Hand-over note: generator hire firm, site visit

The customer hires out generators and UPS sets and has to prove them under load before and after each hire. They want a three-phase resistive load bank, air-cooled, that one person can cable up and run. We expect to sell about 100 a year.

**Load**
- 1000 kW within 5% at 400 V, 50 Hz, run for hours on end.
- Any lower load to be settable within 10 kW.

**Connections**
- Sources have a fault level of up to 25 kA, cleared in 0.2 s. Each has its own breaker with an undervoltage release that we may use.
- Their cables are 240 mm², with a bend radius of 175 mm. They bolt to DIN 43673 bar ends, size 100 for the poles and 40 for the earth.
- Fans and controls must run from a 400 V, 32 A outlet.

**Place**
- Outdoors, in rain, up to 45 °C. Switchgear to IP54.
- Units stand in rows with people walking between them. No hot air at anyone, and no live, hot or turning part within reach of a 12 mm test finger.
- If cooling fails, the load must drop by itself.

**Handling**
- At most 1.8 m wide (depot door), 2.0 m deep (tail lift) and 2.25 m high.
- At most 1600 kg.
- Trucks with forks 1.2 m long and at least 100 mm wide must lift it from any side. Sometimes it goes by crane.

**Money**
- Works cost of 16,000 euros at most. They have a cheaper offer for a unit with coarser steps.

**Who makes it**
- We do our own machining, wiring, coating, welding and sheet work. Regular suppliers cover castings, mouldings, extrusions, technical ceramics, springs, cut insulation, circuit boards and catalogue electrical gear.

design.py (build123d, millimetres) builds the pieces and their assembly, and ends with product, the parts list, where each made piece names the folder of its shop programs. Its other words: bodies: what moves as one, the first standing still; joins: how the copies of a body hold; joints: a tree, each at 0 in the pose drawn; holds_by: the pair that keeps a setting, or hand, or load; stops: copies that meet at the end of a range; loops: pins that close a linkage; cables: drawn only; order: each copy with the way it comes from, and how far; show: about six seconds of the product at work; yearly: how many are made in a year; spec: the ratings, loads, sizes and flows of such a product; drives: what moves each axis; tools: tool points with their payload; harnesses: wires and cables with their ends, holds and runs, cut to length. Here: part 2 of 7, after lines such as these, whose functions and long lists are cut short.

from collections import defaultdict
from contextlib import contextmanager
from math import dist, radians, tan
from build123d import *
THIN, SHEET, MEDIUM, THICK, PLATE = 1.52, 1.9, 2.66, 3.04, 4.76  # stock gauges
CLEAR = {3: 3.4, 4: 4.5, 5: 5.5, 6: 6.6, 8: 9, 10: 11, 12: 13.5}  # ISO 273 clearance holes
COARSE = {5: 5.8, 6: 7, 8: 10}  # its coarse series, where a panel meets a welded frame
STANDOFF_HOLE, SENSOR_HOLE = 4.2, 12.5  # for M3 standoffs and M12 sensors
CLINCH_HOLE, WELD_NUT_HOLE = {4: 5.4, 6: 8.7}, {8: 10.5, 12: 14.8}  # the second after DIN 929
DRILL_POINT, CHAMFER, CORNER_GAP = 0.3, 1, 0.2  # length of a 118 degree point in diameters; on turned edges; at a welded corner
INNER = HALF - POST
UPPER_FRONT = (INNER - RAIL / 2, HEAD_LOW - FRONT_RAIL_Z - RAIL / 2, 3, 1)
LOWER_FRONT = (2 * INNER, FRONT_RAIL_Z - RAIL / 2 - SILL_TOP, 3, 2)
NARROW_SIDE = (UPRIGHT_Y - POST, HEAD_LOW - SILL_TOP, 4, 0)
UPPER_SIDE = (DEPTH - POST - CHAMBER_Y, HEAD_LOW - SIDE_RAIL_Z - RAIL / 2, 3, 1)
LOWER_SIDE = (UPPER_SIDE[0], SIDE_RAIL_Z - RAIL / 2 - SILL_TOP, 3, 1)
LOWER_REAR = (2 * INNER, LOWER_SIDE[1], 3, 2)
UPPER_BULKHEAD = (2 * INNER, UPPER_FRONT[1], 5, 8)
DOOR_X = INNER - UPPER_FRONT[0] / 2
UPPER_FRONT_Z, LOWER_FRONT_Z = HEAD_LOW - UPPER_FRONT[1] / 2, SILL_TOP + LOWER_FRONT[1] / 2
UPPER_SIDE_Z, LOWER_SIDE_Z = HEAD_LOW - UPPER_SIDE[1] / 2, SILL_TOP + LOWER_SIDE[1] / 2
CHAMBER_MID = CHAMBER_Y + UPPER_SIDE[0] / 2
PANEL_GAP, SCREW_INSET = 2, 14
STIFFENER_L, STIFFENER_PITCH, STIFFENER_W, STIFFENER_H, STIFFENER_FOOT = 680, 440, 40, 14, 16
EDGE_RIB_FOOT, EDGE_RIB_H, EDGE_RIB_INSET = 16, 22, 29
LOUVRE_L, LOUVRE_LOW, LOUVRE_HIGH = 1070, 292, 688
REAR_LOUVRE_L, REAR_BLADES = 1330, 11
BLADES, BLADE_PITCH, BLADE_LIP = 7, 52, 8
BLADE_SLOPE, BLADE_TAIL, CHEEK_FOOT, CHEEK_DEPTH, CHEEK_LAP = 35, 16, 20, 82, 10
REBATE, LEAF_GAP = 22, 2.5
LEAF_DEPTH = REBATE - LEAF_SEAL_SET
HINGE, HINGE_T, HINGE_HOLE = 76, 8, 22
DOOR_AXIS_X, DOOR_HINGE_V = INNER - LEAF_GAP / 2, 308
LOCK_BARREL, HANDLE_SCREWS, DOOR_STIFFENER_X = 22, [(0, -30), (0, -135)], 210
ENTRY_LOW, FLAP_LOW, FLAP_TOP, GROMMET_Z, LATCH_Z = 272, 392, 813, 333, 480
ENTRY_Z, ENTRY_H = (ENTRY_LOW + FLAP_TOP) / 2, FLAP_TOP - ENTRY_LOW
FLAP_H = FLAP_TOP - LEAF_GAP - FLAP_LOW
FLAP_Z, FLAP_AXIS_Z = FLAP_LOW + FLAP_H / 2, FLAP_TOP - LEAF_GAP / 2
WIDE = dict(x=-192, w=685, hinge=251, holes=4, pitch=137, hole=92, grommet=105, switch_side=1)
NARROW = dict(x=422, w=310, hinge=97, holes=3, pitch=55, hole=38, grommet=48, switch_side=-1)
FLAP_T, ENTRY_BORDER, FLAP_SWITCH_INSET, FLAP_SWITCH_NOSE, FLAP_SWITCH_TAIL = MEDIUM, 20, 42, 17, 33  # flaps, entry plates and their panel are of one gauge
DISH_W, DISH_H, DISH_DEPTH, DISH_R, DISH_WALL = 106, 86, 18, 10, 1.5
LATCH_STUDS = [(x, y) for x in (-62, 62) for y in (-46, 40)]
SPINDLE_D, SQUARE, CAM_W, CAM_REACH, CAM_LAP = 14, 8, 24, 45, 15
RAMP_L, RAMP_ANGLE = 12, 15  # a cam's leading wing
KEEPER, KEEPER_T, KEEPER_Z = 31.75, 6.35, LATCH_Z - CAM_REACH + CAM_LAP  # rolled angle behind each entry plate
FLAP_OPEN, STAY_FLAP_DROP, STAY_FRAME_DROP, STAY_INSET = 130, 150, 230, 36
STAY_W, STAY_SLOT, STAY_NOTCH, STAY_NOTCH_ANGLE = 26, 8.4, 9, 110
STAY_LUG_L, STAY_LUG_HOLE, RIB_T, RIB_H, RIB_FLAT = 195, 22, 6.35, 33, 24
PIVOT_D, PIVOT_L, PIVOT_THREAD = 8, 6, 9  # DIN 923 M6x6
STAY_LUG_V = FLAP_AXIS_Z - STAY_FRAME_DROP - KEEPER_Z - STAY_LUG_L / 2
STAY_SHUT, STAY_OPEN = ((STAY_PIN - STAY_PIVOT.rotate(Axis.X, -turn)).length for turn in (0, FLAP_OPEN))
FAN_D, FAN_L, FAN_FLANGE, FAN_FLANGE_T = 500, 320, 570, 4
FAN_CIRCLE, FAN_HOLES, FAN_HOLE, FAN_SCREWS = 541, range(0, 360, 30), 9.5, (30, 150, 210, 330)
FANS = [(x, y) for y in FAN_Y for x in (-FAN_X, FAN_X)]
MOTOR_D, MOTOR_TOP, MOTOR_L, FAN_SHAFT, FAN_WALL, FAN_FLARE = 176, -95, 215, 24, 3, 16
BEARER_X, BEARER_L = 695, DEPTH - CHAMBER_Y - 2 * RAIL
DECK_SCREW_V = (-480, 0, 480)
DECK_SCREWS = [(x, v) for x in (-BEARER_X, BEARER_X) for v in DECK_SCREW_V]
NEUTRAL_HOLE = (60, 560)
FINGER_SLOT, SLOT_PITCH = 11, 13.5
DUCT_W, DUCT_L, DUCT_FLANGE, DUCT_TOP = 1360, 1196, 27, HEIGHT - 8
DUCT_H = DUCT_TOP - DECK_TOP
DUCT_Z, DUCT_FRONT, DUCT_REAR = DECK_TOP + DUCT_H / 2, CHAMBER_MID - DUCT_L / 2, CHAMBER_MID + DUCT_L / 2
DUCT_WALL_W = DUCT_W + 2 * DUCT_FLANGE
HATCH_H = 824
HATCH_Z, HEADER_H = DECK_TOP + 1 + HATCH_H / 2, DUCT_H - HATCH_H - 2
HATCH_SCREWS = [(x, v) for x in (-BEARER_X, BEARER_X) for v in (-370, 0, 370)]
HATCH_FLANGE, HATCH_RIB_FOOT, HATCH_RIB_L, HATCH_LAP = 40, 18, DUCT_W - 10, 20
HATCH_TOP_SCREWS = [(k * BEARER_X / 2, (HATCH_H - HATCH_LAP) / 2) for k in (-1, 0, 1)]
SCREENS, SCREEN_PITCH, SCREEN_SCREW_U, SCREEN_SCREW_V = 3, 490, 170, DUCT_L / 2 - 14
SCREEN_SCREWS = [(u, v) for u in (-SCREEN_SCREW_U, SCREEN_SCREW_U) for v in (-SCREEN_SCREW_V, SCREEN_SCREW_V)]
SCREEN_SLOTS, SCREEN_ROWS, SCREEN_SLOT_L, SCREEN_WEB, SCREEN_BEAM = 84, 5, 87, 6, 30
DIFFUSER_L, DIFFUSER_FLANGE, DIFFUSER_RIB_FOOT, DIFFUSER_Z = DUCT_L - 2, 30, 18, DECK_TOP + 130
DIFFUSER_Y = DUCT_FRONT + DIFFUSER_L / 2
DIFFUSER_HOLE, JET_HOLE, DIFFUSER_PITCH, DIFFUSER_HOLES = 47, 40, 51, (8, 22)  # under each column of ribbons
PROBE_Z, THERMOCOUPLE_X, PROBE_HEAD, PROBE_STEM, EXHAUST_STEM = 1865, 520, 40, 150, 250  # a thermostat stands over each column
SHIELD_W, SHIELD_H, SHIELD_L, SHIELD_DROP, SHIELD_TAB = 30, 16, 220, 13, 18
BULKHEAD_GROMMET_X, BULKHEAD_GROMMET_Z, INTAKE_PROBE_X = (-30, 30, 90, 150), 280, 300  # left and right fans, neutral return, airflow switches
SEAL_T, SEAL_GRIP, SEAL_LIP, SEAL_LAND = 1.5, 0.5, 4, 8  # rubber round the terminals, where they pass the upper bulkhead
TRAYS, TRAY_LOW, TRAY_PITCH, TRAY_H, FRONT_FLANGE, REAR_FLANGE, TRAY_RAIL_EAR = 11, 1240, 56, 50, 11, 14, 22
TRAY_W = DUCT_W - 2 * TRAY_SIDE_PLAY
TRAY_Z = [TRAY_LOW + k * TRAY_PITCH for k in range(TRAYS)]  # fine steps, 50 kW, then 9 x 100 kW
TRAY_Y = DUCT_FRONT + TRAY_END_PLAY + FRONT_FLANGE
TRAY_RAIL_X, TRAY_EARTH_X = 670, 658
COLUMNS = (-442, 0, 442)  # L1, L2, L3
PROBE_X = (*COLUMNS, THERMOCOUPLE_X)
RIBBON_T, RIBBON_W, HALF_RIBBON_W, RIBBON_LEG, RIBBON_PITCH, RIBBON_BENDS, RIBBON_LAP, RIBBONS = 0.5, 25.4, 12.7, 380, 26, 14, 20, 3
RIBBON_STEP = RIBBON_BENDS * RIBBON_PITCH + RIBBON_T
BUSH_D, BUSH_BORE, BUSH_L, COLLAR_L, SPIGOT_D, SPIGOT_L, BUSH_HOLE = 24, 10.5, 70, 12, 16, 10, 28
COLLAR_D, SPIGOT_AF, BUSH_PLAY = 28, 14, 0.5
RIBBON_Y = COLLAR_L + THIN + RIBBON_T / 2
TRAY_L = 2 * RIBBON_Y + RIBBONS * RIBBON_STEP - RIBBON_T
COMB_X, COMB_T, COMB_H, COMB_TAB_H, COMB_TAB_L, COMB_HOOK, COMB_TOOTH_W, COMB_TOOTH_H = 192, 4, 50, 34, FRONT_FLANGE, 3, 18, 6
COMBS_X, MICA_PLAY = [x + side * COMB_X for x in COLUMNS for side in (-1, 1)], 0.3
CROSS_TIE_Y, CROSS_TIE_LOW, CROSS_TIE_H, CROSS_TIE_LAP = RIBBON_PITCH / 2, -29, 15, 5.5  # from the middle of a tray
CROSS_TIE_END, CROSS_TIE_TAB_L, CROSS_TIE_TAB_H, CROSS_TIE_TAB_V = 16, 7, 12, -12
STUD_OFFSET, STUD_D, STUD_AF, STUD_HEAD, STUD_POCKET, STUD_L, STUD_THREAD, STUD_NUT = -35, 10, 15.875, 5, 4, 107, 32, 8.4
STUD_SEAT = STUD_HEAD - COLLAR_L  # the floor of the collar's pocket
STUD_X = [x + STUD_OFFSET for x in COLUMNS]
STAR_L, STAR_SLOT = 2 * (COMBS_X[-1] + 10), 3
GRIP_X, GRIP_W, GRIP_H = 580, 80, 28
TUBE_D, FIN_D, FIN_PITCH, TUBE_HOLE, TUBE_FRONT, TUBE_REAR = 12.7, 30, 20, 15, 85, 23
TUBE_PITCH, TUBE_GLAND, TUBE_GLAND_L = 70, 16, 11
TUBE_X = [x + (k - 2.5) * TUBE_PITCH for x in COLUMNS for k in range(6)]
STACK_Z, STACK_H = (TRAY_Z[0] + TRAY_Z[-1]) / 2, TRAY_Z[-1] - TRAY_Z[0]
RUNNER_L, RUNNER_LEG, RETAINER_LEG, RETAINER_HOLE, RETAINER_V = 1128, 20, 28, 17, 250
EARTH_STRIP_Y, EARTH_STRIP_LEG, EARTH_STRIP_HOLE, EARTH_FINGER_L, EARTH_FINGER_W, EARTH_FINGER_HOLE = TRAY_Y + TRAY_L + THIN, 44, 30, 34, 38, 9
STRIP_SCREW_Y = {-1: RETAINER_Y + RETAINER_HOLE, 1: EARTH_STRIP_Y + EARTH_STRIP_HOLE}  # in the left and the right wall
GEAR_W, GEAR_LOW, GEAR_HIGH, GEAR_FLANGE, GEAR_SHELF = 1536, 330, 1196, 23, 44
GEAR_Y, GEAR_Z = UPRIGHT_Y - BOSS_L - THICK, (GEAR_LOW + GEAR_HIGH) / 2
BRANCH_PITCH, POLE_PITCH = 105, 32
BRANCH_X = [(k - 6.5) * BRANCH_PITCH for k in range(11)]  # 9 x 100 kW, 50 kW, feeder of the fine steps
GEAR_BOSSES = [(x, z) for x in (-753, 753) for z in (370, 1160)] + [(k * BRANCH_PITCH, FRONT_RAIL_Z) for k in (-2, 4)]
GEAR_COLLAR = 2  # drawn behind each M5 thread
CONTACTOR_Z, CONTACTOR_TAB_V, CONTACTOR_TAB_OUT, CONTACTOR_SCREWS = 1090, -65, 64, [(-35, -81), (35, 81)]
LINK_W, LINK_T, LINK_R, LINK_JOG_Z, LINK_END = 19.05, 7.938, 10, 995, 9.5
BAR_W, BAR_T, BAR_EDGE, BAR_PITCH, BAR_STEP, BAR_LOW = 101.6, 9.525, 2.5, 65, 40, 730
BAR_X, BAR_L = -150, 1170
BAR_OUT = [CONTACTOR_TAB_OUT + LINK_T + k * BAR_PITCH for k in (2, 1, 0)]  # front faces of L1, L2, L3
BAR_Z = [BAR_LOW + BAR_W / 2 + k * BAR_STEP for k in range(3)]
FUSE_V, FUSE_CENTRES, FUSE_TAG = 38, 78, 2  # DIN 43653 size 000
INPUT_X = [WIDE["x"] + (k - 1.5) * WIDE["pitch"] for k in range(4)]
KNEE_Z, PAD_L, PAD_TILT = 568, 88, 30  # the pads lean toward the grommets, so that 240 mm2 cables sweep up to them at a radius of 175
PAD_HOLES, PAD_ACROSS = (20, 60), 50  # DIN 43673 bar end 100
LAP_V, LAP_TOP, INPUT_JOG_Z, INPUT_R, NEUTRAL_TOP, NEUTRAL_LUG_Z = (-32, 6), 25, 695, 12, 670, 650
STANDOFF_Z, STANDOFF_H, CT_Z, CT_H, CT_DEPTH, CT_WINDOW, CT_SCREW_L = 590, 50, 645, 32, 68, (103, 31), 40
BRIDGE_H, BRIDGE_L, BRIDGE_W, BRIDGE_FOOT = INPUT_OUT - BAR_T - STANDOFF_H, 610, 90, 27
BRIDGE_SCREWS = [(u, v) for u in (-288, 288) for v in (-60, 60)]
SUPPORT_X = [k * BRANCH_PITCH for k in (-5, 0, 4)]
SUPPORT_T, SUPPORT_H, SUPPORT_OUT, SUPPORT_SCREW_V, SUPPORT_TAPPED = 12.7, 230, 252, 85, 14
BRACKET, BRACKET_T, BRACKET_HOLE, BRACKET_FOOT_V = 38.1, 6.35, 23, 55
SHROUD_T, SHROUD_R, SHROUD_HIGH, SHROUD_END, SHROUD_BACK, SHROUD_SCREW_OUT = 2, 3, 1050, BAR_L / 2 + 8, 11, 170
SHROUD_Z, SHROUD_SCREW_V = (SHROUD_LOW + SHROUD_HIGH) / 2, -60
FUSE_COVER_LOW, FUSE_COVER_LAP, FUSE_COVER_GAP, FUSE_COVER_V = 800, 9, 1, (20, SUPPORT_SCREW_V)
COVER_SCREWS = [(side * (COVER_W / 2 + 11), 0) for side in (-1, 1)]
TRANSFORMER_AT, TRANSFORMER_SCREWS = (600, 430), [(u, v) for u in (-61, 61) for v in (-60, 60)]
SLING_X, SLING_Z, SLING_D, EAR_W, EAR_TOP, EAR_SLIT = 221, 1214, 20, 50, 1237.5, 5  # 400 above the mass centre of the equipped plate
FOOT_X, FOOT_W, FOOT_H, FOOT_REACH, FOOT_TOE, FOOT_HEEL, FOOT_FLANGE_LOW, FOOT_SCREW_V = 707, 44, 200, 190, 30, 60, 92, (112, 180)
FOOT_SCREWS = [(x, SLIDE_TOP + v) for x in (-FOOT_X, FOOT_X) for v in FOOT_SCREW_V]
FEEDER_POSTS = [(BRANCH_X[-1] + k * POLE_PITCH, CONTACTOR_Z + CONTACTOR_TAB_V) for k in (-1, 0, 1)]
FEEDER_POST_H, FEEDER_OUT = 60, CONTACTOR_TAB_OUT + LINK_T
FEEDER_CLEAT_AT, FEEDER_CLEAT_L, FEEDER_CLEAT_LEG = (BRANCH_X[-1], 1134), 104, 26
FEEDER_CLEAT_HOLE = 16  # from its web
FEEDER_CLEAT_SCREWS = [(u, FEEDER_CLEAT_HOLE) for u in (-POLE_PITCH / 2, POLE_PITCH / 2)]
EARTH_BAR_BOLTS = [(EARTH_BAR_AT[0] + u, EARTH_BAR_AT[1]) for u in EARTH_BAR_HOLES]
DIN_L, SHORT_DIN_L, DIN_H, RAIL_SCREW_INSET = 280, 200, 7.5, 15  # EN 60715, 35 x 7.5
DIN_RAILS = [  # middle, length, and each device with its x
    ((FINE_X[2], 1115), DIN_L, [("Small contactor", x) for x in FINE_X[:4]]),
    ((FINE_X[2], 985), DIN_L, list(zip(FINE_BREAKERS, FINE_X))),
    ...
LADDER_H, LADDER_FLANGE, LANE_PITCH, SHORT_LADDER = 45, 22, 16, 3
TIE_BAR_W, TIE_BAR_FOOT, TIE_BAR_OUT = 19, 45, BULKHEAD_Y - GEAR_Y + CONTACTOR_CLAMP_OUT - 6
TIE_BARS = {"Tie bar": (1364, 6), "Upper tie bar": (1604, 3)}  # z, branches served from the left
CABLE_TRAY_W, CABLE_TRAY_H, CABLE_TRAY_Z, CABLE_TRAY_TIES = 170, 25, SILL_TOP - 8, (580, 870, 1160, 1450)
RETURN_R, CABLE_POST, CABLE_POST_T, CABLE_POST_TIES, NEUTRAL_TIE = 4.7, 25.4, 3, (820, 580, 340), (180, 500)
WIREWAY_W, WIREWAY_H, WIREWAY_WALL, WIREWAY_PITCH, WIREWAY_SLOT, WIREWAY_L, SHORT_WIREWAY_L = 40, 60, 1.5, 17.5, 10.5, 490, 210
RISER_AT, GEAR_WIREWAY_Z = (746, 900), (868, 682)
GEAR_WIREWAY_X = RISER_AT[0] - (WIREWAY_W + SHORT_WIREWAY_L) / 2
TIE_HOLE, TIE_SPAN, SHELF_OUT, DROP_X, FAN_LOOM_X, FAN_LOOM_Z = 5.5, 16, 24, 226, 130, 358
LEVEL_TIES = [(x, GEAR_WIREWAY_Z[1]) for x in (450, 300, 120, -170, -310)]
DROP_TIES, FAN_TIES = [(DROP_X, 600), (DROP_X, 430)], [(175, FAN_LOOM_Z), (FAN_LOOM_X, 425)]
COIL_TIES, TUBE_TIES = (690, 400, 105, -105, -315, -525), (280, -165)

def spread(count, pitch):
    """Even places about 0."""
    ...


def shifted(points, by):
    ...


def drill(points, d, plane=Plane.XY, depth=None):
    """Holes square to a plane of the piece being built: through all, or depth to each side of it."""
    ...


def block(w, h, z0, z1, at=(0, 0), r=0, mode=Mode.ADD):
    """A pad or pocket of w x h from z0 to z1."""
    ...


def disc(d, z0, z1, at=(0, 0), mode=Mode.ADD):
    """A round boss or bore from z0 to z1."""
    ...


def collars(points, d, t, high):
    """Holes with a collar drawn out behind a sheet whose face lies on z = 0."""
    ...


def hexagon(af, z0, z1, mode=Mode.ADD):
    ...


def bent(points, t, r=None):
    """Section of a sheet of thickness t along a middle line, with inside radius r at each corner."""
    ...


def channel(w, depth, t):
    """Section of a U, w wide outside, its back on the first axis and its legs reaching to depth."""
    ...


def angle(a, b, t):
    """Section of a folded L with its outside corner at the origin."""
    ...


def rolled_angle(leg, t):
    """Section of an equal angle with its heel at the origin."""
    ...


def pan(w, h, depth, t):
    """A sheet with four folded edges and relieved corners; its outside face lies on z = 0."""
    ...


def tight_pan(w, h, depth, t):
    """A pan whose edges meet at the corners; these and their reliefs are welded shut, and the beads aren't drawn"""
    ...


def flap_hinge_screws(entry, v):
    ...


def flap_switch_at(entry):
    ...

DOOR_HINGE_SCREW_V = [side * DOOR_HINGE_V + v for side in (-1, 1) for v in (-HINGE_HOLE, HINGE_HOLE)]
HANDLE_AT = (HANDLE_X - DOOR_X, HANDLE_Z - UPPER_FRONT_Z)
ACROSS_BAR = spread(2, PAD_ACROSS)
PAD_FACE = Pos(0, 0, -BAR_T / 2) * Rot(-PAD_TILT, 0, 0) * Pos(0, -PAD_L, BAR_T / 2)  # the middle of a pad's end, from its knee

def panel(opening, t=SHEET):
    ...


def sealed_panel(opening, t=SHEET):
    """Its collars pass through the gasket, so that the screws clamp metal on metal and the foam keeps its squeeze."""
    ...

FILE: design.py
def louvre_window(blades):
    """Its height, and its middle above the panel's."""
    high = LOUVRE_HIGH - LOUVRE_LOW + (blades - BLADES) * BLADE_PITCH
    return high, LOUVRE_LOW + high / 2 - LOWER_SIDE_Z


def louvre_panel(opening, length, blades):
    high, middle = louvre_window(blades)
    with BuildPart() as part:
        panel(opening)
        block(length + 1, high, -SHEET, 0, (0, middle), 1, Mode.SUBTRACT)
    return part.part


def make_side_louvre_panel():
    return louvre_panel(LOWER_SIDE, LOUVRE_L, BLADES)


def make_rear_louvre_panel():
    return louvre_panel(LOWER_REAR, REAR_LOUVRE_L, REAR_BLADES)


def louvre_slat(length):
    """A drip edge flush with the panel, a slope that sheds rain, and a level tail that lets the air in straight."""
    near, far = -THIN / 2, -THIN / 2 - (BLADE_PITCH - BLADE_LIP) / tan(radians(BLADE_SLOPE))
    with BuildPart() as part:
        section = bent([(0, near), (BLADE_LIP, near), (BLADE_PITCH, far), (BLADE_PITCH, far - BLADE_TAIL)], THIN)
        extrude(Plane.YZ * section, length / 2, both=True)
    return part.part


def make_side_louvre_slat():
    return louvre_slat(LOUVRE_L)


def make_rear_louvre_slat():
    return louvre_slat(REAR_LOUVRE_L)


def louvre_cheek(blades):
    with BuildPart() as part:
        extrude(Plane.XZ * angle(CHEEK_FOOT, -CHEEK_DEPTH, THIN), louvre_window(blades)[0] / 2 + CHEEK_LAP, both=True)
    return part.part


def make_louvre_cheek():
    return louvre_cheek(BLADES)


def make_rear_louvre_cheek():
    return louvre_cheek(REAR_BLADES)


def make_stiffener():
    with BuildPart() as part:
        foot, crown, heel, toe = -THIN / 2, -STIFFENER_H, STIFFENER_W / 2, STIFFENER_W / 2 + STIFFENER_FOOT
        extrude(Plane.XZ * bent([(-toe, foot), (-heel, foot), (-heel, crown), (heel, crown), (heel, foot), (toe, foot)], THIN), STIFFENER_L / 2, both=True)
    return part.part


def edge_rib(length):
    """Keeps a sealed panel's edge straight on its gasket between the screws."""
    with BuildPart() as part:
        extrude(Plane.XZ * angle(-EDGE_RIB_FOOT, -EDGE_RIB_H, THIN), round(length) / 2, both=True)
    return part.part


def upright_rib(opening):
    return edge_rib(opening[1] - 2 * EDGE_RIB_INSET)


def level_rib(opening):
    return edge_rib(opening[0] - 2 * (EDGE_RIB_INSET + EDGE_RIB_FOOT) - PANEL_GAP)


def make_edge_rib():
    return upright_rib(NARROW_SIDE)


def make_short_edge_rib():
    return level_rib(NARROW_SIDE)


def make_front_edge_rib():
    return upright_rib(UPPER_FRONT)


def make_half_cross_rib():
    return level_rib(UPPER_FRONT)


def make_cross_rib():
    return level_rib(LOWER_FRONT)


def make_control_door():
    with BuildPart() as part:
        tight_pan(UPPER_FRONT[0] - 2 * LEAF_GAP, UPPER_FRONT[1] - 2 * LEAF_GAP, -LEAF_DEPTH, SHEET)
        drill([(DOOR_AXIS_X - HINGE_HOLE - DOOR_X, v) for v in DOOR_HINGE_SCREW_V], CLEAR[6])
        drill([HANDLE_AT], LOCK_BARREL + 0.5)
        drill(shifted(HANDLE_SCREWS, HANDLE_AT), CLEAR[5])
    return part.part


def flap(entry):
    latch = (0, LATCH_Z - FLAP_Z)
    with BuildPart() as part:
        tight_pan(entry["w"] - 2 * LEAF_GAP, FLAP_H, -LEAF_DEPTH, FLAP_T)
        block(DISH_W + 1, DISH_H + 1, -FLAP_T, 0, latch, DISH_R, Mode.SUBTRACT)
        drill(shifted(LATCH_STUDS, latch), CLEAR[4])
        drill(flap_hinge_screws(entry, FLAP_AXIS_Z - HINGE_HOLE - FLAP_Z), CLEAR[5])
    return part.part


def make_wide_flap():
    return flap(WIDE)


def make_narrow_flap():
    return flap(NARROW)


def entry_plate(entry):
    """The recess behind a flap: cable holes below, a window to the terminals above, with an ear for the flap switch."""
    half, low, high = entry["w"] / 2 - ENTRY_BORDER, KEEPER_Z - ENTRY_Z, ENTRY_H / 2 - ENTRY_BORDER
    ear, side = FLAP_SWITCH_INSET, entry["switch_side"]
    corners = [(-half, low), (half - ear, low), (half - ear, low + ear), (half, low + ear), (half, high), (-half, high)]
    with BuildPart() as part:
        tight_pan(entry["w"] + 2 * FLAP_T, ENTRY_H + 2 * FLAP_T, REBATE, FLAP_T)
        with BuildSketch() as window:
            Polygon(*[(side * u, v) for u, v in corners[::side]], align=None)
            fillet(window.vertices(), 6)
        extrude(amount=FLAP_T, mode=Mode.SUBTRACT)
        drill([(u, GROMMET_Z - ENTRY_Z) for u in spread(entry["holes"], entry["pitch"])], entry["hole"])
        drill([flap_switch_at(entry)], SENSOR_HOLE)
    return part.part


def make_wide_entry_plate():
    """Of non-magnetic stainless steel, as each phase passes through a hole of its own."""
    return entry_plate(WIDE)


def make_narrow_entry_plate():
    return entry_plate(NARROW)


def keeper(entry):
    """Stiffens the lower edge of an entry plate's window, and takes the flap's cam."""
    with BuildPart() as part:
        extrude(Plane.YZ * rolled_angle(KEEPER, KEEPER_T), entry["w"] / 2 - 2 * FLAP_T, both=True)
    return part.part


def make_wide_keeper():
    return keeper(WIDE)


def make_narrow_keeper():
    return keeper(NARROW)


def make_lock_cam():
    """The wing on its leading edge is a ramp: it rides up behind the keeper and draws the leaf onto its gasket."""
    half, tip = CAM_W / 2, CAM_W / 2 - CAM_REACH
    with BuildPart() as part:
        with BuildSketch():
            SlotCenterPoint((0, tip / 2), (0, 0), CAM_W)
            with Locations((-RAMP_L / 2, tip)):
                RectangleRounded(CAM_W + RAMP_L, CAM_W, 6)
        extrude(amount=-PLATE)
        with BuildSketch(Plane.XZ):
            Polygon((-half, 0), (-half - RAMP_L, 0), (-half - RAMP_L, -RAMP_L * tan(radians(RAMP_ANGLE))), align=None)
        extrude(amount=CAM_REACH, mode=Mode.SUBTRACT)
        block(SQUARE + 0.2, SQUARE + 0.2, -PLATE, 0, mode=Mode.SUBTRACT)
    return part.part


def make_flap_stay():
    """The slot's end stops the flap; there the stay drops, and its undercut notch props the flap on the pin until the stay is lifted."""
    end = Vector(STAY_OPEN - (STAY_SLOT - PIVOT_D) / 2, 0)
    notch = Vector(STAY_NOTCH, 0).rotate(Axis.Z, STAY_NOTCH_ANGLE)
    with BuildPart() as part:
        with BuildSketch():
            for start, width, mode in ((0, STAY_W, Mode.ADD), (STAY_SHUT - PIVOT_D, STAY_SLOT, Mode.SUBTRACT)):
                SlotCenterPoint(((start + end.X) / 2, 0), end, width, mode=mode)
                SlotCenterPoint(end + notch / 2, end + notch, width, mode=mode)
        extrude(amount=PLATE / 2, both=True)
        drill([(0, 0)], PIVOT_D + 0.3)
    return part.part


def make_stay_lug():
    """Stands on the keeper; it has a thread for each hand."""
    with BuildPart() as part:
        extrude(Plane.XZ * rolled_angle(KEEPER, KEEPER_T), STAY_LUG_L / 2, both=True)
        drill([(v, STAY_LUG_HOLE) for v in (-STAY_LUG_V, STAY_LUG_V)], 6, Plane.YZ)
    return part.part


def make_flap_rib():
    """Stands on edge behind a flap from top to bottom, and carries the stay's pivot; x runs up from there."""
    middle, half, low = FLAP_Z - FLAP_AXIS_Z + STAY_FLAP_DROP, FLAP_H / 2 - FLAP_T - CORNER_GAP, LEAF_DEPTH - FLAP_T - 0.5
    foot, head = middle - half, middle + half
    with BuildPart() as part:
        with BuildSketch() as outline:
            Polygon((foot, 0), (head, 0), (head, low), (head - RIB_FLAT, low), (RIB_FLAT / 2, RIB_H), (-RIB_FLAT / 2, RIB_H), (foot + RIB_FLAT, low), (foot, low), align=None)
            chamfer(outline.vertices().group_by(Axis.Y)[0], 3)
        extrude(amount=RIB_T / 2, both=True)
        drill([(0, STAY_LUG_HOLE)], 6)
    return part.part


# ---------------------------------------------------------------- Air path

def ladder_at(x, trays):
    return x, (TRAY_Z[-1] + TRAY_Z[-trays]) / 2


def tie_bar_at(z, branches):
    return (BRANCH_X[0] + BRANCH_X[branches - 1]) / 2, z


def terminal_holes(z, bush, tube_end):
    """Holes for the trays' bushes and tube ends in a wall whose middle lies at z."""
    drill([(x, level - z) for x in STUD_X for level in TRAY_Z[1:]], bush)
    drill([(x, TRAY_Z[0] - z) for x in TUBE_X], tube_end)


def terminal_seal(places, d):
    """Keeps hot air and rain out of the switch compartment; its lips grip a row of bushes or tubes and let them slide."""
    width = d + 2 * (SEAL_LIP + SEAL_LAND)
    with BuildPart() as part:
        block(places[-1] - places[0] + width, width, 0, SEAL_T, r=5)
        drill([(u, 0) for u in places], d - SEAL_GRIP)
    return part.part


def make_bush_seal():
    return terminal_seal(spread(TRAYS - 1, TRAY_PITCH), BUSH_D)


def make_tube_seal():
    return terminal_seal(TUBE_X, TUBE_D)


def make_upper_bulkhead():
    """Of non-magnetic stainless steel, as each phase passes through a column of holes of its own."""
    plane = Plane((0, -UPPER_FRONT_Z, 0))
    with BuildPart() as part:
        sealed_panel(UPPER_BULKHEAD)
        terminal_holes(UPPER_FRONT_Z, BUSH_D + 2 * SEAL_LIP, TUBE_D + 2 * SEAL_LIP)
        drill([(x, PROBE_Z) for x in PROBE_X], WELD_NUT_HOLE[12], plane)
    return part.part


def tie_bar(piece):
    _, branches = TIE_BARS[piece]
    half, foot, top = (branches * BRANCH_PITCH - 2 - THICK) / 2, THICK / 2, TIE_BAR_OUT - THICK / 2
    line = [(TIE_BAR_FOOT - half, foot), (-half, foot), (-half, top), (half, top), (half, foot), (half - TIE_BAR_FOOT, foot)]
    with BuildPart() as part:
        extrude(Plane.XZ * bent(line, THICK), TIE_BAR_W / 2, both=True)
        first, *holes, last = [(x + u, 0) for x in spread(branches, BRANCH_PITCH) for u in spread(6, POLE_PITCH / 2)]
        drill(holes, TIE_HOLE, Plane.XY.offset(top), THICK)
        drill([first, last], 6, Plane.XY.offset(top), THICK)  # drilled after folding
    return part.part


def make_tie_bar():
    return tie_bar("Tie bar")


def make_upper_tie_bar():
    return tie_bar("Upper tie bar")


def make_cable_tray():
    across = spread(10, LANE_PITCH)
    with BuildPart() as part:
        extrude(Plane.XZ * channel(CABLE_TRAY_W, -CABLE_TRAY_H, SHEET), UPPER_SIDE[0] / 2, both=True)
        drill([(x, y - CHAMBER_MID) for x in across for y in CABLE_TRAY_TIES], 6)
    return part.part


def cable_ladder(trays):
    """A tie passes through the holes on both sides of each lane."""
    foot, top = THIN / 2, LADDER_H - THIN / 2
    with BuildPart() as part:
        extrude(Plane.XZ * bent([(-LADDER_FLANGE, foot), (0, foot), (0, top), (LADDER_FLANGE, top)], THIN), trays * TRAY_PITCH / 2 + 3, both=True)
        drill([(LADDER_FLANGE / 2, z + v) for z in spread(trays, TRAY_PITCH) for v in spread(4, LANE_PITCH)], 5)
    return part.part


def make_cable_ladder():
    return cable_ladder(TRAYS - 1)


def make_short_cable_ladder():
    return cable_ladder(SHORT_LADDER)


def make_lower_bulkhead():
    """Seam welded into the frame, as rain reaches its back."""
    with BuildPart() as part:
        block(*LOWER_FRONT[:2], -SHEET, 0)
        drill([(x, BULKHEAD_GROMMET_Z - LOWER_FRONT_Z) for x in BULKHEAD_GROMMET_X], NARROW["hole"])
        drill([(INTAKE_PROBE_X, BULKHEAD_GROMMET_Z - LOWER_FRONT_Z)], WELD_NUT_HOLE[12])
    return part.part


def on_flange(turns):
    return [tuple(Vector(FAN_CIRCLE / 2, 0).rotate(Axis.Z, turn))[:2] for turn in turns]


def make_fan_deck():
    with BuildPart() as part:
        block(2 * INNER - 2 * PANEL_GAP, UPPER_SIDE[0] - 2 * PANEL_GAP, 0, PLATE, r=3)
        for at in shifted(FANS, (0, -CHAMBER_MID)):
            drill([at], FAN_D)
            drill(shifted(on_flange(FAN_SCREWS), at), WELD_NUT_HOLE[8])
        drill(DECK_SCREWS, 6)
        drill([NEUTRAL_HOLE], NARROW["hole"])
    return part.part


def duct_side(hand):
    """Flanges point away from the air stream; hand is 1 on the right and -1 on the left."""
    flange_hole = BEARER_X - DUCT_W / 2
    y = STRIP_SCREW_Y[hand]
    with BuildPart() as part:
        pan(DUCT_L, DUCT_H, DUCT_FLANGE, THIN)
        drill([(v, flange_hole) for v in DECK_SCREW_V], COARSE[6], Plane.XZ.offset(DUCT_H / 2), THIN)
        drill([(HATCH_Z + v - DUCT_Z, flange_hole) for _, v in HATCH_SCREWS[:3]], CLINCH_HOLE[6], Plane.YZ.offset(hand * DUCT_L / 2), THIN)
        drill([(hand * (y - CHAMBER_MID), STACK_Z + v - DUCT_Z) for v in (-RETAINER_V, RETAINER_V)], CLINCH_HOLE[6])
    return part.part


def make_right_duct_wall():
    return duct_side(1)


def make_left_duct_wall():
    return duct_side(-1)


def duct_end(h):
    """A wall from z = 0 outward, whose top edge is folded in between the side walls to carry the screens."""
    extrude(Plane.YZ * Pos(h / 2, THIN) * angle(-h, -DUCT_FLANGE, THIN), DUCT_W / 2 - 1, both=True)
    block(DUCT_WALL_W, h - 5, 0, THIN, (0, -2.5))
    drill([(x + side * SCREEN_SCREW_U, SCREEN_SCREW_V - DUCT_L / 2) for x in spread(SCREENS, SCREEN_PITCH) for side in (-1, 1)], CLINCH_HOLE[6], Plane.XZ)


def make_front_duct_wall():
    with BuildPart() as part:
        duct_end(DUCT_H)
        terminal_holes(DUCT_Z, BUSH_HOLE, TUBE_HOLE)
        drill([(x, PROBE_Z - DUCT_Z) for x in PROBE_X], 10)
    return part.part


def make_duct_header():
    with BuildPart() as part:
        duct_end(HEADER_H)
    return part.part


def make_duct_hatch():
    """Against the fans' pressure its lower edge is folded out, its middle has a rib, and its top is screwed to the landing."""
    with BuildPart() as part:
        extrude(Plane.YZ * Pos(-HATCH_H / 2, 0) * angle(HATCH_H, HATCH_FLANGE, THIN), DUCT_WALL_W / 2, both=True)
        drill(HATCH_SCREWS + HATCH_TOP_SCREWS, COARSE[6])
    return part.part


def make_hatch_rib():
    with BuildPart() as part:
        extrude(Plane.YZ * angle(HATCH_RIB_FOOT, HATCH_FLANGE, THIN), HATCH_RIB_L / 2, both=True)
    return part.part


def make_hatch_landing():
    """Lies inside the header and laps the hatch, whose top edge is at y = 0."""
    with BuildPart() as part:
        extrude(Plane.YZ * Pos(HATCH_LAP, 0) * angle(-2 * HATCH_LAP, -HATCH_FLANGE, THIN), HATCH_RIB_L / 2, both=True)
        drill(shifted(HATCH_TOP_SCREWS, (0, -HATCH_H / 2)), CLINCH_HOLE[6])
    return part.part


def make_probe_shield():
    """A trough under a probe's stem, which lies along z: the stem feels the air, and doesn't see the ribbons."""
    with BuildPart() as part:
        extrude(Plane.XY.offset(3 * THIN) * Pos(0, -SHIELD_DROP) * channel(SHIELD_W, SHIELD_H, THIN), SHIELD_L - 3 * THIN, dir=(0, 0, 1))
        extrude(Plane.YZ * Pos(THIN - SHIELD_DROP, 0) * angle(-SHIELD_TAB, SHIELD_TAB, THIN), SHIELD_W / 2 - 3 * THIN, both=True)
    return part.part


def make_tray_runner():
    """Each leg carries one side of a tray."""
    with BuildPart() as part:
        extrude(Plane.YZ * channel(TRAY_PITCH + THIN, -RUNNER_LEG, THIN), RUNNER_L / 2, both=True)
    return part.part


def make_tray_retainer():
    with BuildPart() as part:
        extrude(Plane.XZ * angle(RETAINER_LEG, RETAINER_LEG, THIN), (STACK_H + TRAY_H) / 2, both=True)
        drill([(RETAINER_HOLE, v) for v in (-RETAINER_V, RETAINER_V)], COARSE[6])
    return part.part


def make_tray_earth_strip():
    """Screwed to the duct's wall; a finger is screwed onto the rear beam of each tray, and so earths and retains it."""
    with BuildPart() as part:
        extrude(Plane.XZ * angle(EARTH_STRIP_LEG, EARTH_FINGER_L, THIN), (STACK_H + EARTH_FINGER_W) / 2, both=True)
        for v in spread(TRAYS - 1, TRAY_PITCH):
            block(8 * THIN, TRAY_PITCH - EARTH_FINGER_W, 0, EARTH_FINGER_L, (0, v), 2, Mode.SUBTRACT)
        drill([(EARTH_STRIP_HOLE, v) for v in (-RETAINER_V, RETAINER_V)], COARSE[6])
        drill([(v, DUCT_W / 2 - TRAY_EARTH_X) for v in spread(TRAYS, TRAY_PITCH)], EARTH_FINGER_HOLE, Plane.YZ)
    return part.part


def make_outlet_screen():
    """A third of the outlet; its long edges are folded down as beams, and its bars span between them."""
    width = SCREEN_PITCH - PANEL_GAP
    with BuildPart() as part:
        extrude(Plane.XZ * channel(width, -SCREEN_BEAM, THICK), DUCT_L / 2 - DUCT_FLANGE - 3, both=True)
        block(width - 4 * THICK, UPPER_SIDE[0] - 2 * PANEL_GAP, -THICK, 0, r=3)
        drill(SCREEN_SCREWS, COARSE[6])
        with GridLocations(SCREEN_SLOT_L + SCREEN_WEB, SLOT_PITCH, SCREEN_ROWS, SCREEN_SLOTS):
            Box(SCREEN_SLOT_L, FINGER_SLOT, SCREEN_BEAM, mode=Mode.SUBTRACT)
    return part.part


def make_diffuser():
    """Fills the duct. Its holes are smaller over the fans' four jets, which turns air to the hubs and to the middle column."""
    holes = [(x + u, TRAY_Y + TRAY_L / 2 + v) for x in COLUMNS for u in spread(DIFFUSER_HOLES[0], DIFFUSER_PITCH) for v in spread(DIFFUSER_HOLES[1], DIFFUSER_PITCH)]
    in_jet = [at for at in holes if any(MOTOR_D / 2 < dist(at, fan) < FAN_D / 2 for fan in FANS)]
    with BuildPart() as part:
        pan(DUCT_W, DIFFUSER_L, -DIFFUSER_FLANGE, THIN)
        for size, points in ((JET_HOLE, in_jet), (DIFFUSER_HOLE, [at for at in holes if at not in in_jet])):
            with Locations(*shifted(points, (0, -DIFFUSER_Y))):
                Box(size, size, DIFFUSER_FLANGE, mode=Mode.SUBTRACT)
        drill(shifted([NEUTRAL_HOLE], (0, CHAMBER_MID - DIFFUSER_Y)), NARROW["hole"])
    return part.part


def make_diffuser_rib():
    with BuildPart() as part:
        extrude(Plane.XZ * angle(DIFFUSER_RIB_FOOT, -DIFFUSER_FLANGE, THIN), DIFFUSER_L / 2 - 4, both=True)
    return part.part


# ---------------------------------------------------------------- Resistor trays

def tray_beam(flange):
    extrude(Plane.YZ * channel(TRAY_H, flange, THIN), TRAY_W / 2, both=True)


def comb_slots():
    for x in COMBS_X:
        block(COMB_T + 0.2, COMB_TAB_H + 0.2, 0, THIN, (x, 0), mode=Mode.SUBTRACT)


def keyed_spigot(high, x=0, play=0, mode=Mode.ADD):
    """A round with two flats, which keep a collar bush from turning in its beam."""
    with BuildSketch() as outline, Locations((x, 0)):
        Circle((SPIGOT_D + play) / 2)
        Rectangle(2 * SPIGOT_D, SPIGOT_AF + play, mode=Mode.INTERSECT)
    extrude(outline.sketch, high, mode=mode)


def make_front_tray_beam():
    with BuildPart() as part:
        tray_beam(FRONT_FLANGE)
        comb_slots()
        for x in STUD_X:
            keyed_spigot(THIN, x, BUSH_PLAY, Mode.SUBTRACT)
    return part.part


def make_rear_tray_beam():
    with BuildPart() as part:
        tray_beam(REAR_FLANGE)
        comb_slots()
        drill([(-TRAY_EARTH_X, 0)], 6)
        for x in (-GRIP_X, GRIP_X):  # the tray is drawn out by these
            block(GRIP_W, GRIP_H, 0, THIN, (x, 0), 10, Mode.SUBTRACT)
    return part.part


def tube_beam(flange, hole, tapped=()):
    with BuildPart() as part:
        tray_beam(flange)
        drill(tapped, 6)
        drill([(x, 0) for x in TUBE_X], hole)
    return part.part

def make_front_tube_beam():
    """The tubes slide in these holes as they warm, toward their flexible leads and away from the star strip."""
    return tube_beam(FRONT_FLANGE, TUBE_D + 0.3)


def make_rear_tube_beam():
    return tube_beam(REAR_FLANGE, TUBE_GLAND + 0.5, [(-TRAY_EARTH_X, 0)])


def tray_rail(hand):
    extrude(Plane.XZ * channel(TRAY_L, -TRAY_RAIL_EAR, SHEET), TRAY_H / 2, both=True)
    block(COMB_T + MICA_PLAY, CROSS_TIE_TAB_H + MICA_PLAY, -SHEET, 0, (hand * CROSS_TIE_Y, CROSS_TIE_TAB_V), mode=Mode.SUBTRACT)


def make_tray_rail():
    with BuildPart() as part:
        tray_rail(-1)
    return part.part


def make_tapped_tray_rail():
    """The right rail; its rear ear is tapped for the earth screw in one with the beam."""
    with BuildPart() as part:
        tray_rail(1)
        drill([(0, TRAY_EARTH_X - TRAY_RAIL_X)], 6, Plane.YZ.offset(TRAY_L / 2), SHEET)
    return part.part


def ribbon(width):
    """A zigzag of strip on edge; it starts and ends in the middle, where it laps the next one."""
    end, last = RIBBON_LAP / 2, RIBBON_BENDS * RIBBON_PITCH
    with BuildPart() as part:
        with BuildSketch():
            with BuildLine():
                for face in (-RIBBON_T / 2, RIBBON_T / 2):
                    x = -end
                    for k in range(RIBBON_BENDS):
                        way, y = (-1) ** k, k * RIBBON_PITCH
                        turn = way * RIBBON_LEG / 2
                        Line((x, y + way * face), (turn, y + way * face))
                        ThreePointArc((turn, y + way * face), (turn + way * RIBBON_PITCH / 2 - face, y + RIBBON_PITCH / 2), (turn, y + RIBBON_PITCH - way * face))
                        x = turn
                    Line((x, last + face), (end, last + face))
                Line((-end, -RIBBON_T / 2), (-end, RIBBON_T / 2))
                Line((end, last - RIBBON_T / 2), (end, last + RIBBON_T / 2))
            make_face()
        extrude(amount=width / 2, both=True)
    return part.part


def make_wide_ribbon():
    return ribbon(RIBBON_W)


def make_narrow_ribbon():
    return ribbon(HALF_RIBBON_W)


def mica_comb(width):
    """Phlogopite, for 700 C. Each loop of ribbon passes a window and drops over its tooth, free to grow but not to wander.
    The star bar passes a closed slot, and the tabs hook over the beams' webs."""
    first, standing = RIBBON_Y + RIBBON_PITCH / 2 - TRAY_L / 2, (Align.CENTER, Align.MIN)
    with BuildPart() as part:
        with BuildSketch():
            Rectangle(TRAY_L, COMB_H)
            with Locations((0, -COMB_HOOK)):
                Rectangle(TRAY_L + 2 * COMB_TAB_L, COMB_TAB_H)
            with Locations(*[(u, -COMB_TAB_H / 2 - COMB_HOOK) for u in spread(2, TRAY_L + COMB_HOOK)]):
                Rectangle(COMB_HOOK, COMB_HOOK, align=standing, mode=Mode.SUBTRACT)
            with Locations(*[(first + n * RIBBON_STEP + k * RIBBON_PITCH, -width / 2 - 0.1) for n in range(RIBBONS) for k in range(0, RIBBON_BENDS, 2)]):
                Rectangle(RIBBON_PITCH + RIBBON_T + 0.4, width + COMB_TOOTH_H + 0.2, align=standing, mode=Mode.SUBTRACT)
                Rectangle(COMB_TOOTH_W, COMB_TOOTH_H, align=standing)
            with GridLocations(TRAY_L - 2 * (COLLAR_L + THIN) + STAR_SLOT, 0, 2, 1):
                Rectangle(STAR_SLOT + MICA_PLAY, RIBBON_W + 0.2, mode=Mode.SUBTRACT)
            with Locations(*[(u, -COMB_H / 2) for u in (-CROSS_TIE_Y, CROSS_TIE_Y)]):  # one for each hand
                Rectangle(COMB_T + MICA_PLAY, CROSS_TIE_LAP, align=standing, mode=Mode.SUBTRACT)
        extrude(amount=COMB_T / 2, both=True)
    return part.part


def make_wide_mica_comb():
    return mica_comb(RIBBON_W)


def make_narrow_mica_comb():
    return mica_comb(HALF_RIBBON_W)


def make_mica_cross_tie():
    """Halved under the six combs and tenoned into both rails, so that no column can bow sideways."""
    shoulder = TRAY_RAIL_X - SHEET - MICA_PLAY
    with BuildPart() as part:
        with BuildSketch():
            with Locations((0, CROSS_TIE_LOW + CROSS_TIE_H / 2)):
                Rectangle(TRAY_W - 2 * RUNNER_LEG, CROSS_TIE_H)
            for side in (-1, 1):
                with Locations((side * (shoulder - CROSS_TIE_END / 2), CROSS_TIE_TAB_V)):
                    Rectangle(CROSS_TIE_END, 2 * CROSS_TIE_TAB_H)
                with Locations((side * (shoulder + CROSS_TIE_TAB_L / 2), CROSS_TIE_TAB_V)):
                    Rectangle(CROSS_TIE_TAB_L, CROSS_TIE_TAB_H)
            with Locations(*[(x, CROSS_TIE_LOW + CROSS_TIE_H) for x in COMBS_X]):
                Rectangle(COMB_T + MICA_PLAY, 2 * (CROSS_TIE_LAP + MICA_PLAY), mode=Mode.SUBTRACT)
        extrude(amount=COMB_T / 2, both=True)
    return part.part


def make_end_conductor():
    """Nickel, which stays cool at 144 A; it is silver brazed to the stud's head and spot welded to the ribbon."""
    length = RIBBON_W / 2 - STUD_OFFSET + RIBBON_LAP / 2
    with BuildPart() as part:
        block(length, RIBBON_W, -THIN, 0, ((length - RIBBON_W) / 2, 0), 2)
    return part.part


def make_star_bar():
    """Nickel strip, held off the beam by all six combs and spot welded to the three ribbons' rear ends."""
    with BuildPart() as part:
        block(STAR_L, RIBBON_W, -THIN, 0, r=2)
    return part.part


def make_collar_bush():
    """Its pocket keeps the stud's head from turning."""
    with BuildPart() as part:
        disc(COLLAR_D, STUD_SEAT - STUD_POCKET, 0)
        chamfer(part.edges().sort_by(Axis.Z)[0], 0.8)
        keyed_spigot(SPIGOT_L)
        drill([(0, 0)], BUSH_BORE)
        hexagon(STUD_AF + BUSH_PLAY, STUD_SEAT - STUD_POCKET, STUD_SEAT, Mode.SUBTRACT)
    return part.part


def make_long_bush():
    with BuildPart() as part:
        disc(BUSH_D, 0, BUSH_L)
        chamfer(part.edges().sort_by(Axis.Z)[-1], 1.5)
        drill([(0, 0)], BUSH_BORE)
        drill([(0, 0)], SPIGOT_D + BUSH_PLAY, depth=SPIGOT_L)
    return part.part


def make_terminal_stud():
    """M10; one brass nut clamps the bushes, and the cable lug lies between it and a second one."""
    with BuildPart() as part:
        disc(STUD_D, 0, STUD_L)
        chamfer(part.edges().sort_by(Axis.Z)[-1], CHAMFER)
        hexagon(STUD_AF, -STUD_HEAD, 0)
    return part.part


def make_tube_link():
    with BuildPart() as part:
        with BuildSketch():
            SlotCenterToCenter(TUBE_PITCH, 16)
        extrude(amount=THICK)
        drill([(u, 0) for u in spread(2, TUBE_PITCH)], CLEAR[6])
    return part.part


def make_tube_star_strip():
    with BuildPart() as part:
        with BuildSketch():
            SlotCenterToCenter(2 * TUBE_X[-1], 20)
        extrude(amount=THICK)
        drill([(x, 0) for x in TUBE_X], CLEAR[6])
        drill([(0, 0)], CLINCH_HOLE[6])
    return part.part


# ---------------------------------------------------------------- Switchgear

BRACKET_FEET = [(x + SUPPORT_T / 2 + BRACKET_HOLE, BAR_Z[1] + v) for x in SUPPORT_X for v in (-BRACKET_FOOT_V, BRACKET_FOOT_V)]


def rail_screws(length):
    return [(u, 0) for u in spread(2, length - 2 * RAIL_SCREW_INSET)]


def make_gear_plate():
    """Its top edge is folded forward as a shelf, with the fine steps' leads on it and the coil wires under it; two ears stay upright for the sling."""
    plane, back, low, high = Plane((0, -GEAR_Z, 0)), -THICK / 2, GEAR_LOW - GEAR_Z + THICK / 2, GEAR_HIGH - GEAR_Z - THICK / 2
    rails = [(at, length) for at, length, _ in DIN_RAILS] + [((GEAR_WIREWAY_X, z), SHORT_WIREWAY_L) for z in GEAR_WIREWAY_Z]
    across = spread(2, TIE_SPAN)
    tapped = [*BRACKET_FEET, *shifted(BRIDGE_SCREWS, (WIDE["x"], STANDOFF_Z)), *shifted(TRANSFORMER_SCREWS, TRANSFORMER_AT), *shifted(FEEDER_CLEAT_SCREWS, FEEDER_CLEAT_AT),
              *[at for x in BRANCH_X[:-1] for at in shifted(CONTACTOR_SCREWS, (x, CONTACTOR_Z))],
              *[at for middle, length in rails for at in shifted(rail_screws(length), middle)], *shifted([(v, u) for u, v in rail_screws(WIREWAY_L)], RISER_AT)]
    with BuildPart() as part:
        extrude(Plane.YZ * bent([(low, -GEAR_FLANGE), (low, back), (high, back), (high, GEAR_SHELF)], THICK), GEAR_W / 2, both=True)
        drill(GEAR_BOSSES, COARSE[8], plane)
        collars(shifted(tapped, (0, -GEAR_Z)), 5, THICK, GEAR_COLLAR)
        drill(FOOT_SCREWS + FEEDER_POSTS, CLEAR[8], plane)
        drill(EARTH_BAR_BOLTS, CLEAR[10], plane)
        root = GEAR_HIGH - 2 * THICK
        for x in (-SLING_X, SLING_X):
            ear = (x, (root + EAR_TOP) / 2 - GEAR_Z)
            block(EAR_W, EAR_TOP - root, 0, GEAR_SHELF, ear, mode=Mode.SUBTRACT)
            block(EAR_W, EAR_TOP - root, -THICK, 0, ear)
            for at in shifted([(u, 0) for u in spread(2, EAR_W + EAR_SLIT)], ear):
                block(EAR_SLIT, EAR_TOP - root + 4, -THICK, GEAR_SHELF, at, 1, Mode.SUBTRACT)
            drill([(x, SLING_Z)], SLING_D, plane)
        drill([(x, z + v) for x, z in LEVEL_TIES + FAN_TIES[:1] for v in across] + [(x + u, z) for x, z in [*DROP_TIES, FAN_TIES[1], NEUTRAL_TIE] for u in across], TIE_HOLE, plane)
        drill([(x, SHELF_OUT + v) for x in COIL_TIES + TUBE_TIES for v in across], TIE_HOLE, Plane.XZ)
    return part.part


def make_gear_plate_foot():
    """A gusset with a sole and a flange; on two of them the equipped plate stands by itself. y = 0 is the sole, z = 0 the plate's face."""
    web, root = Pos(-FOOT_W / 2, 0), 2 * THICK
    outline = [(root, -GEAR_FLANGE), (FOOT_HEEL, -GEAR_FLANGE), (FOOT_HEEL, root), (FOOT_H, root), (FOOT_H, FOOT_TOE), (FOOT_TOE, FOOT_REACH), (root, FOOT_REACH)]
    with BuildPart() as part:
        with BuildSketch(Plane.YZ.offset(-FOOT_W / 2)):
            Polygon(*outline, align=None)
        extrude(amount=THICK)
        extrude(Plane.XY.offset(-GEAR_FLANGE) * web * angle(FOOT_W, FOOT_TOE, THICK), FOOT_REACH + GEAR_FLANGE, dir=(0, 0, 1))
        extrude(Plane.XZ.offset(-FOOT_FLANGE_LOW) * web * angle(FOOT_W, FOOT_TOE, THICK), FOOT_H - FOOT_FLANGE_LOW, dir=(0, 1, 0))
        drill([(0, v) for v in FOOT_SCREW_V], COARSE[8])
    return part.part


def make_feeder_cleat():
    """A Z section over the feeders' standoffs; each cable is tied to it through two holes."""
    foot, top = MEDIUM / 2, FEEDER_OUT - MEDIUM / 2
    with BuildPart() as part:
        extrude(Plane.YZ * bent([(FEEDER_CLEAT_LEG, foot), (0, foot), (0, top), (-FEEDER_CLEAT_LEG, top)], MEDIUM), FEEDER_CLEAT_L / 2, both=True)
        drill(FEEDER_CLEAT_SCREWS, COARSE[5])
        drill([(u, -FEEDER_CLEAT_HOLE) for u in spread(6, POLE_PITCH / 2)], TIE_HOLE)
    return part.part


def make_support_bracket():
    with BuildPart() as part:
        extrude(Plane.XZ * rolled_angle(BRACKET, BRACKET_T), SUPPORT_H / 2, both=True)
        drill([(BRACKET_HOLE, v) for v in (-BRACKET_FOOT_V, BRACKET_FOOT_V)], COARSE[5])
        drill([(v, BRACKET_HOLE) for v in (-SUPPORT_SCREW_V, SUPPORT_SCREW_V)], 6, Plane.YZ)
    return part.part


def make_bar_support():
    with BuildPart() as part:
        with BuildSketch(Plane.YZ) as outline:
            Rectangle(SUPPORT_H, SUPPORT_OUT, align=(Align.CENTER, Align.MIN))
            chamfer(outline.vertices().group_by(Axis.Y)[-1].sort_by(Axis.X)[0], SHROUD_R + 1)  # clears the shroud's bend
            with Locations(*[(z - BAR_Z[1] + 0.2, out - BAR_T / 2) for z, out in zip(BAR_Z, BAR_OUT)]):
                RectangleRounded(BAR_W + 0.4, BAR_T + 0.4, BAR_EDGE, mode=Mode.SUBTRACT)
        extrude(amount=SUPPORT_T / 2, both=True)
        drill([(v, BRACKET_HOLE) for v in (-SUPPORT_SCREW_V, SUPPORT_SCREW_V)], CLEAR[6], Plane.YZ)
        drill([(0, v) for v in (SHROUD_SCREW_V, *FUSE_COVER_V)], 5, Plane.XY.offset(SUPPORT_OUT), SUPPORT_TAPPED)
        drill([(0, SHROUD_SCREW_OUT)], 5, Plane.XZ.offset(SUPPORT_H / 2), SUPPORT_TAPPED)
    return part.part


def phase_bar(phase):
    """Every fuse of one phase is screwed to its top edge."""
    with BuildPart() as part:
        with BuildSketch(Plane.YZ):
            RectangleRounded(BAR_W, BAR_T, BAR_EDGE, align=(Align.CENTER, Align.MAX))
        extrude(amount=BAR_L / 2, both=True)
        drill([(x + (phase - 1) * POLE_PITCH - BAR_X, FUSE_V) for x in BRANCH_X], 8)
        drill([(INPUT_X[phase] + u - BAR_X, v) for u in ACROSS_BAR for v in LAP_V], CLEAR[10])
    return part.part


def make_phase_bar_l1():
    return phase_bar(0)


def make_phase_bar_l2():
    return phase_bar(1)


def make_phase_bar_l3():
    return phase_bar(2)


def cranked(length, jog, offset, t):
    """Middle line of a bar whose front face starts on the first axis and steps forward by offset at jog."""
    line = [(0, -t / 2), (jog, -t / 2), (jog, offset - t / 2), (length, offset - t / 2)]
    return line if offset else [line[0], line[-1]]


def input_line(phase):
    """From the end of the pad, round the knee at the origin, to the phase bar; the neutral is number 3."""
    top, offset = (BAR_Z[phase] + LAP_TOP, (1 - phase) * BAR_PITCH) if phase < 3 else (NEUTRAL_TOP, 0)
    end = (PAD_FACE * Pos(0, 0, -BAR_T / 2)).position
    return [(end.Y, end.Z), *cranked(top - KNEE_Z, INPUT_JOG_Z - KNEE_Z, offset, BAR_T)]


def input_bar(phase, joint, joint_d):
    """Its pad takes the source's cables (DIN 43673 bar end 100)."""
    with BuildPart() as part:
        extrude(Plane.YZ * bent(input_line(phase), BAR_T, INPUT_R), BAR_W / 2, both=True)
        drill([(u, v) for u in ACROSS_BAR for v in PAD_HOLES], CLEAR[12], Plane(PAD_FACE), 2 * BAR_T)
        drill([(u, STANDOFF_Z - KNEE_Z) for u in ACROSS_BAR], CLEAR[8])
        drill([(u, z - KNEE_Z) for u in ACROSS_BAR for z in joint], joint_d)
    return part.part


def phase_input_bar(phase):
    return input_bar(phase, [BAR_Z[phase] + v for v in LAP_V], CLEAR[10])


def make_input_bar_l1():
    return phase_input_bar(0)


def make_input_bar_l2():
    return phase_input_bar(1)


def make_input_bar_l3():
    return phase_input_bar(2)


def make_input_bar_n():
    return input_bar(3, [NEUTRAL_LUG_Z], 8)


def link_foot(phase):
    return BAR_Z[phase] + FUSE_V + FUSE_CENTRES - LINK_END


def link_line(phase):
    return cranked(CONTACTOR_Z + CONTACTOR_TAB_V + LINK_END - link_foot(phase), LINK_JOG_Z - link_foot(phase), (phase - 2) * BAR_PITCH, LINK_T)


def fuse_link(phase):
    """From behind a fuse's upper tag to the front of its contactor's terminal, or of a feeder's standoff."""
    line = link_line(phase)
    with BuildPart() as part:
        extrude(Plane.YZ * bent(line, LINK_T, LINK_R), LINK_W / 2, both=True)
        drill([(0, LINK_END)], 8)
        drill([(0, line[-1][0] - LINK_END)], CLEAR[8])
    return part.part


def make_copper_link_l1():
    return fuse_link(0)


def make_copper_link_l2():
    return fuse_link(1)


def make_copper_link_l3():
    return fuse_link(2)


def make_terminal_bridge():
    foot, crown, half, toe = MEDIUM / 2, BRIDGE_H - MEDIUM / 2, (BRIDGE_W - MEDIUM) / 2, BRIDGE_W / 2 + BRIDGE_FOOT
    with BuildPart() as part:
        extrude(Plane.YZ * bent([(-toe, foot), (-half, foot), (-half, crown), (half, crown), (half, foot), (toe, foot)], MEDIUM), BRIDGE_L / 2, both=True)
        drill(BRIDGE_SCREWS, COARSE[5])
        drill(COVER_SCREWS, 5)
        drill([(x + u - WIDE["x"], 0) for x in INPUT_X for u in ACROSS_BAR], CLEAR[8])
    return part.part
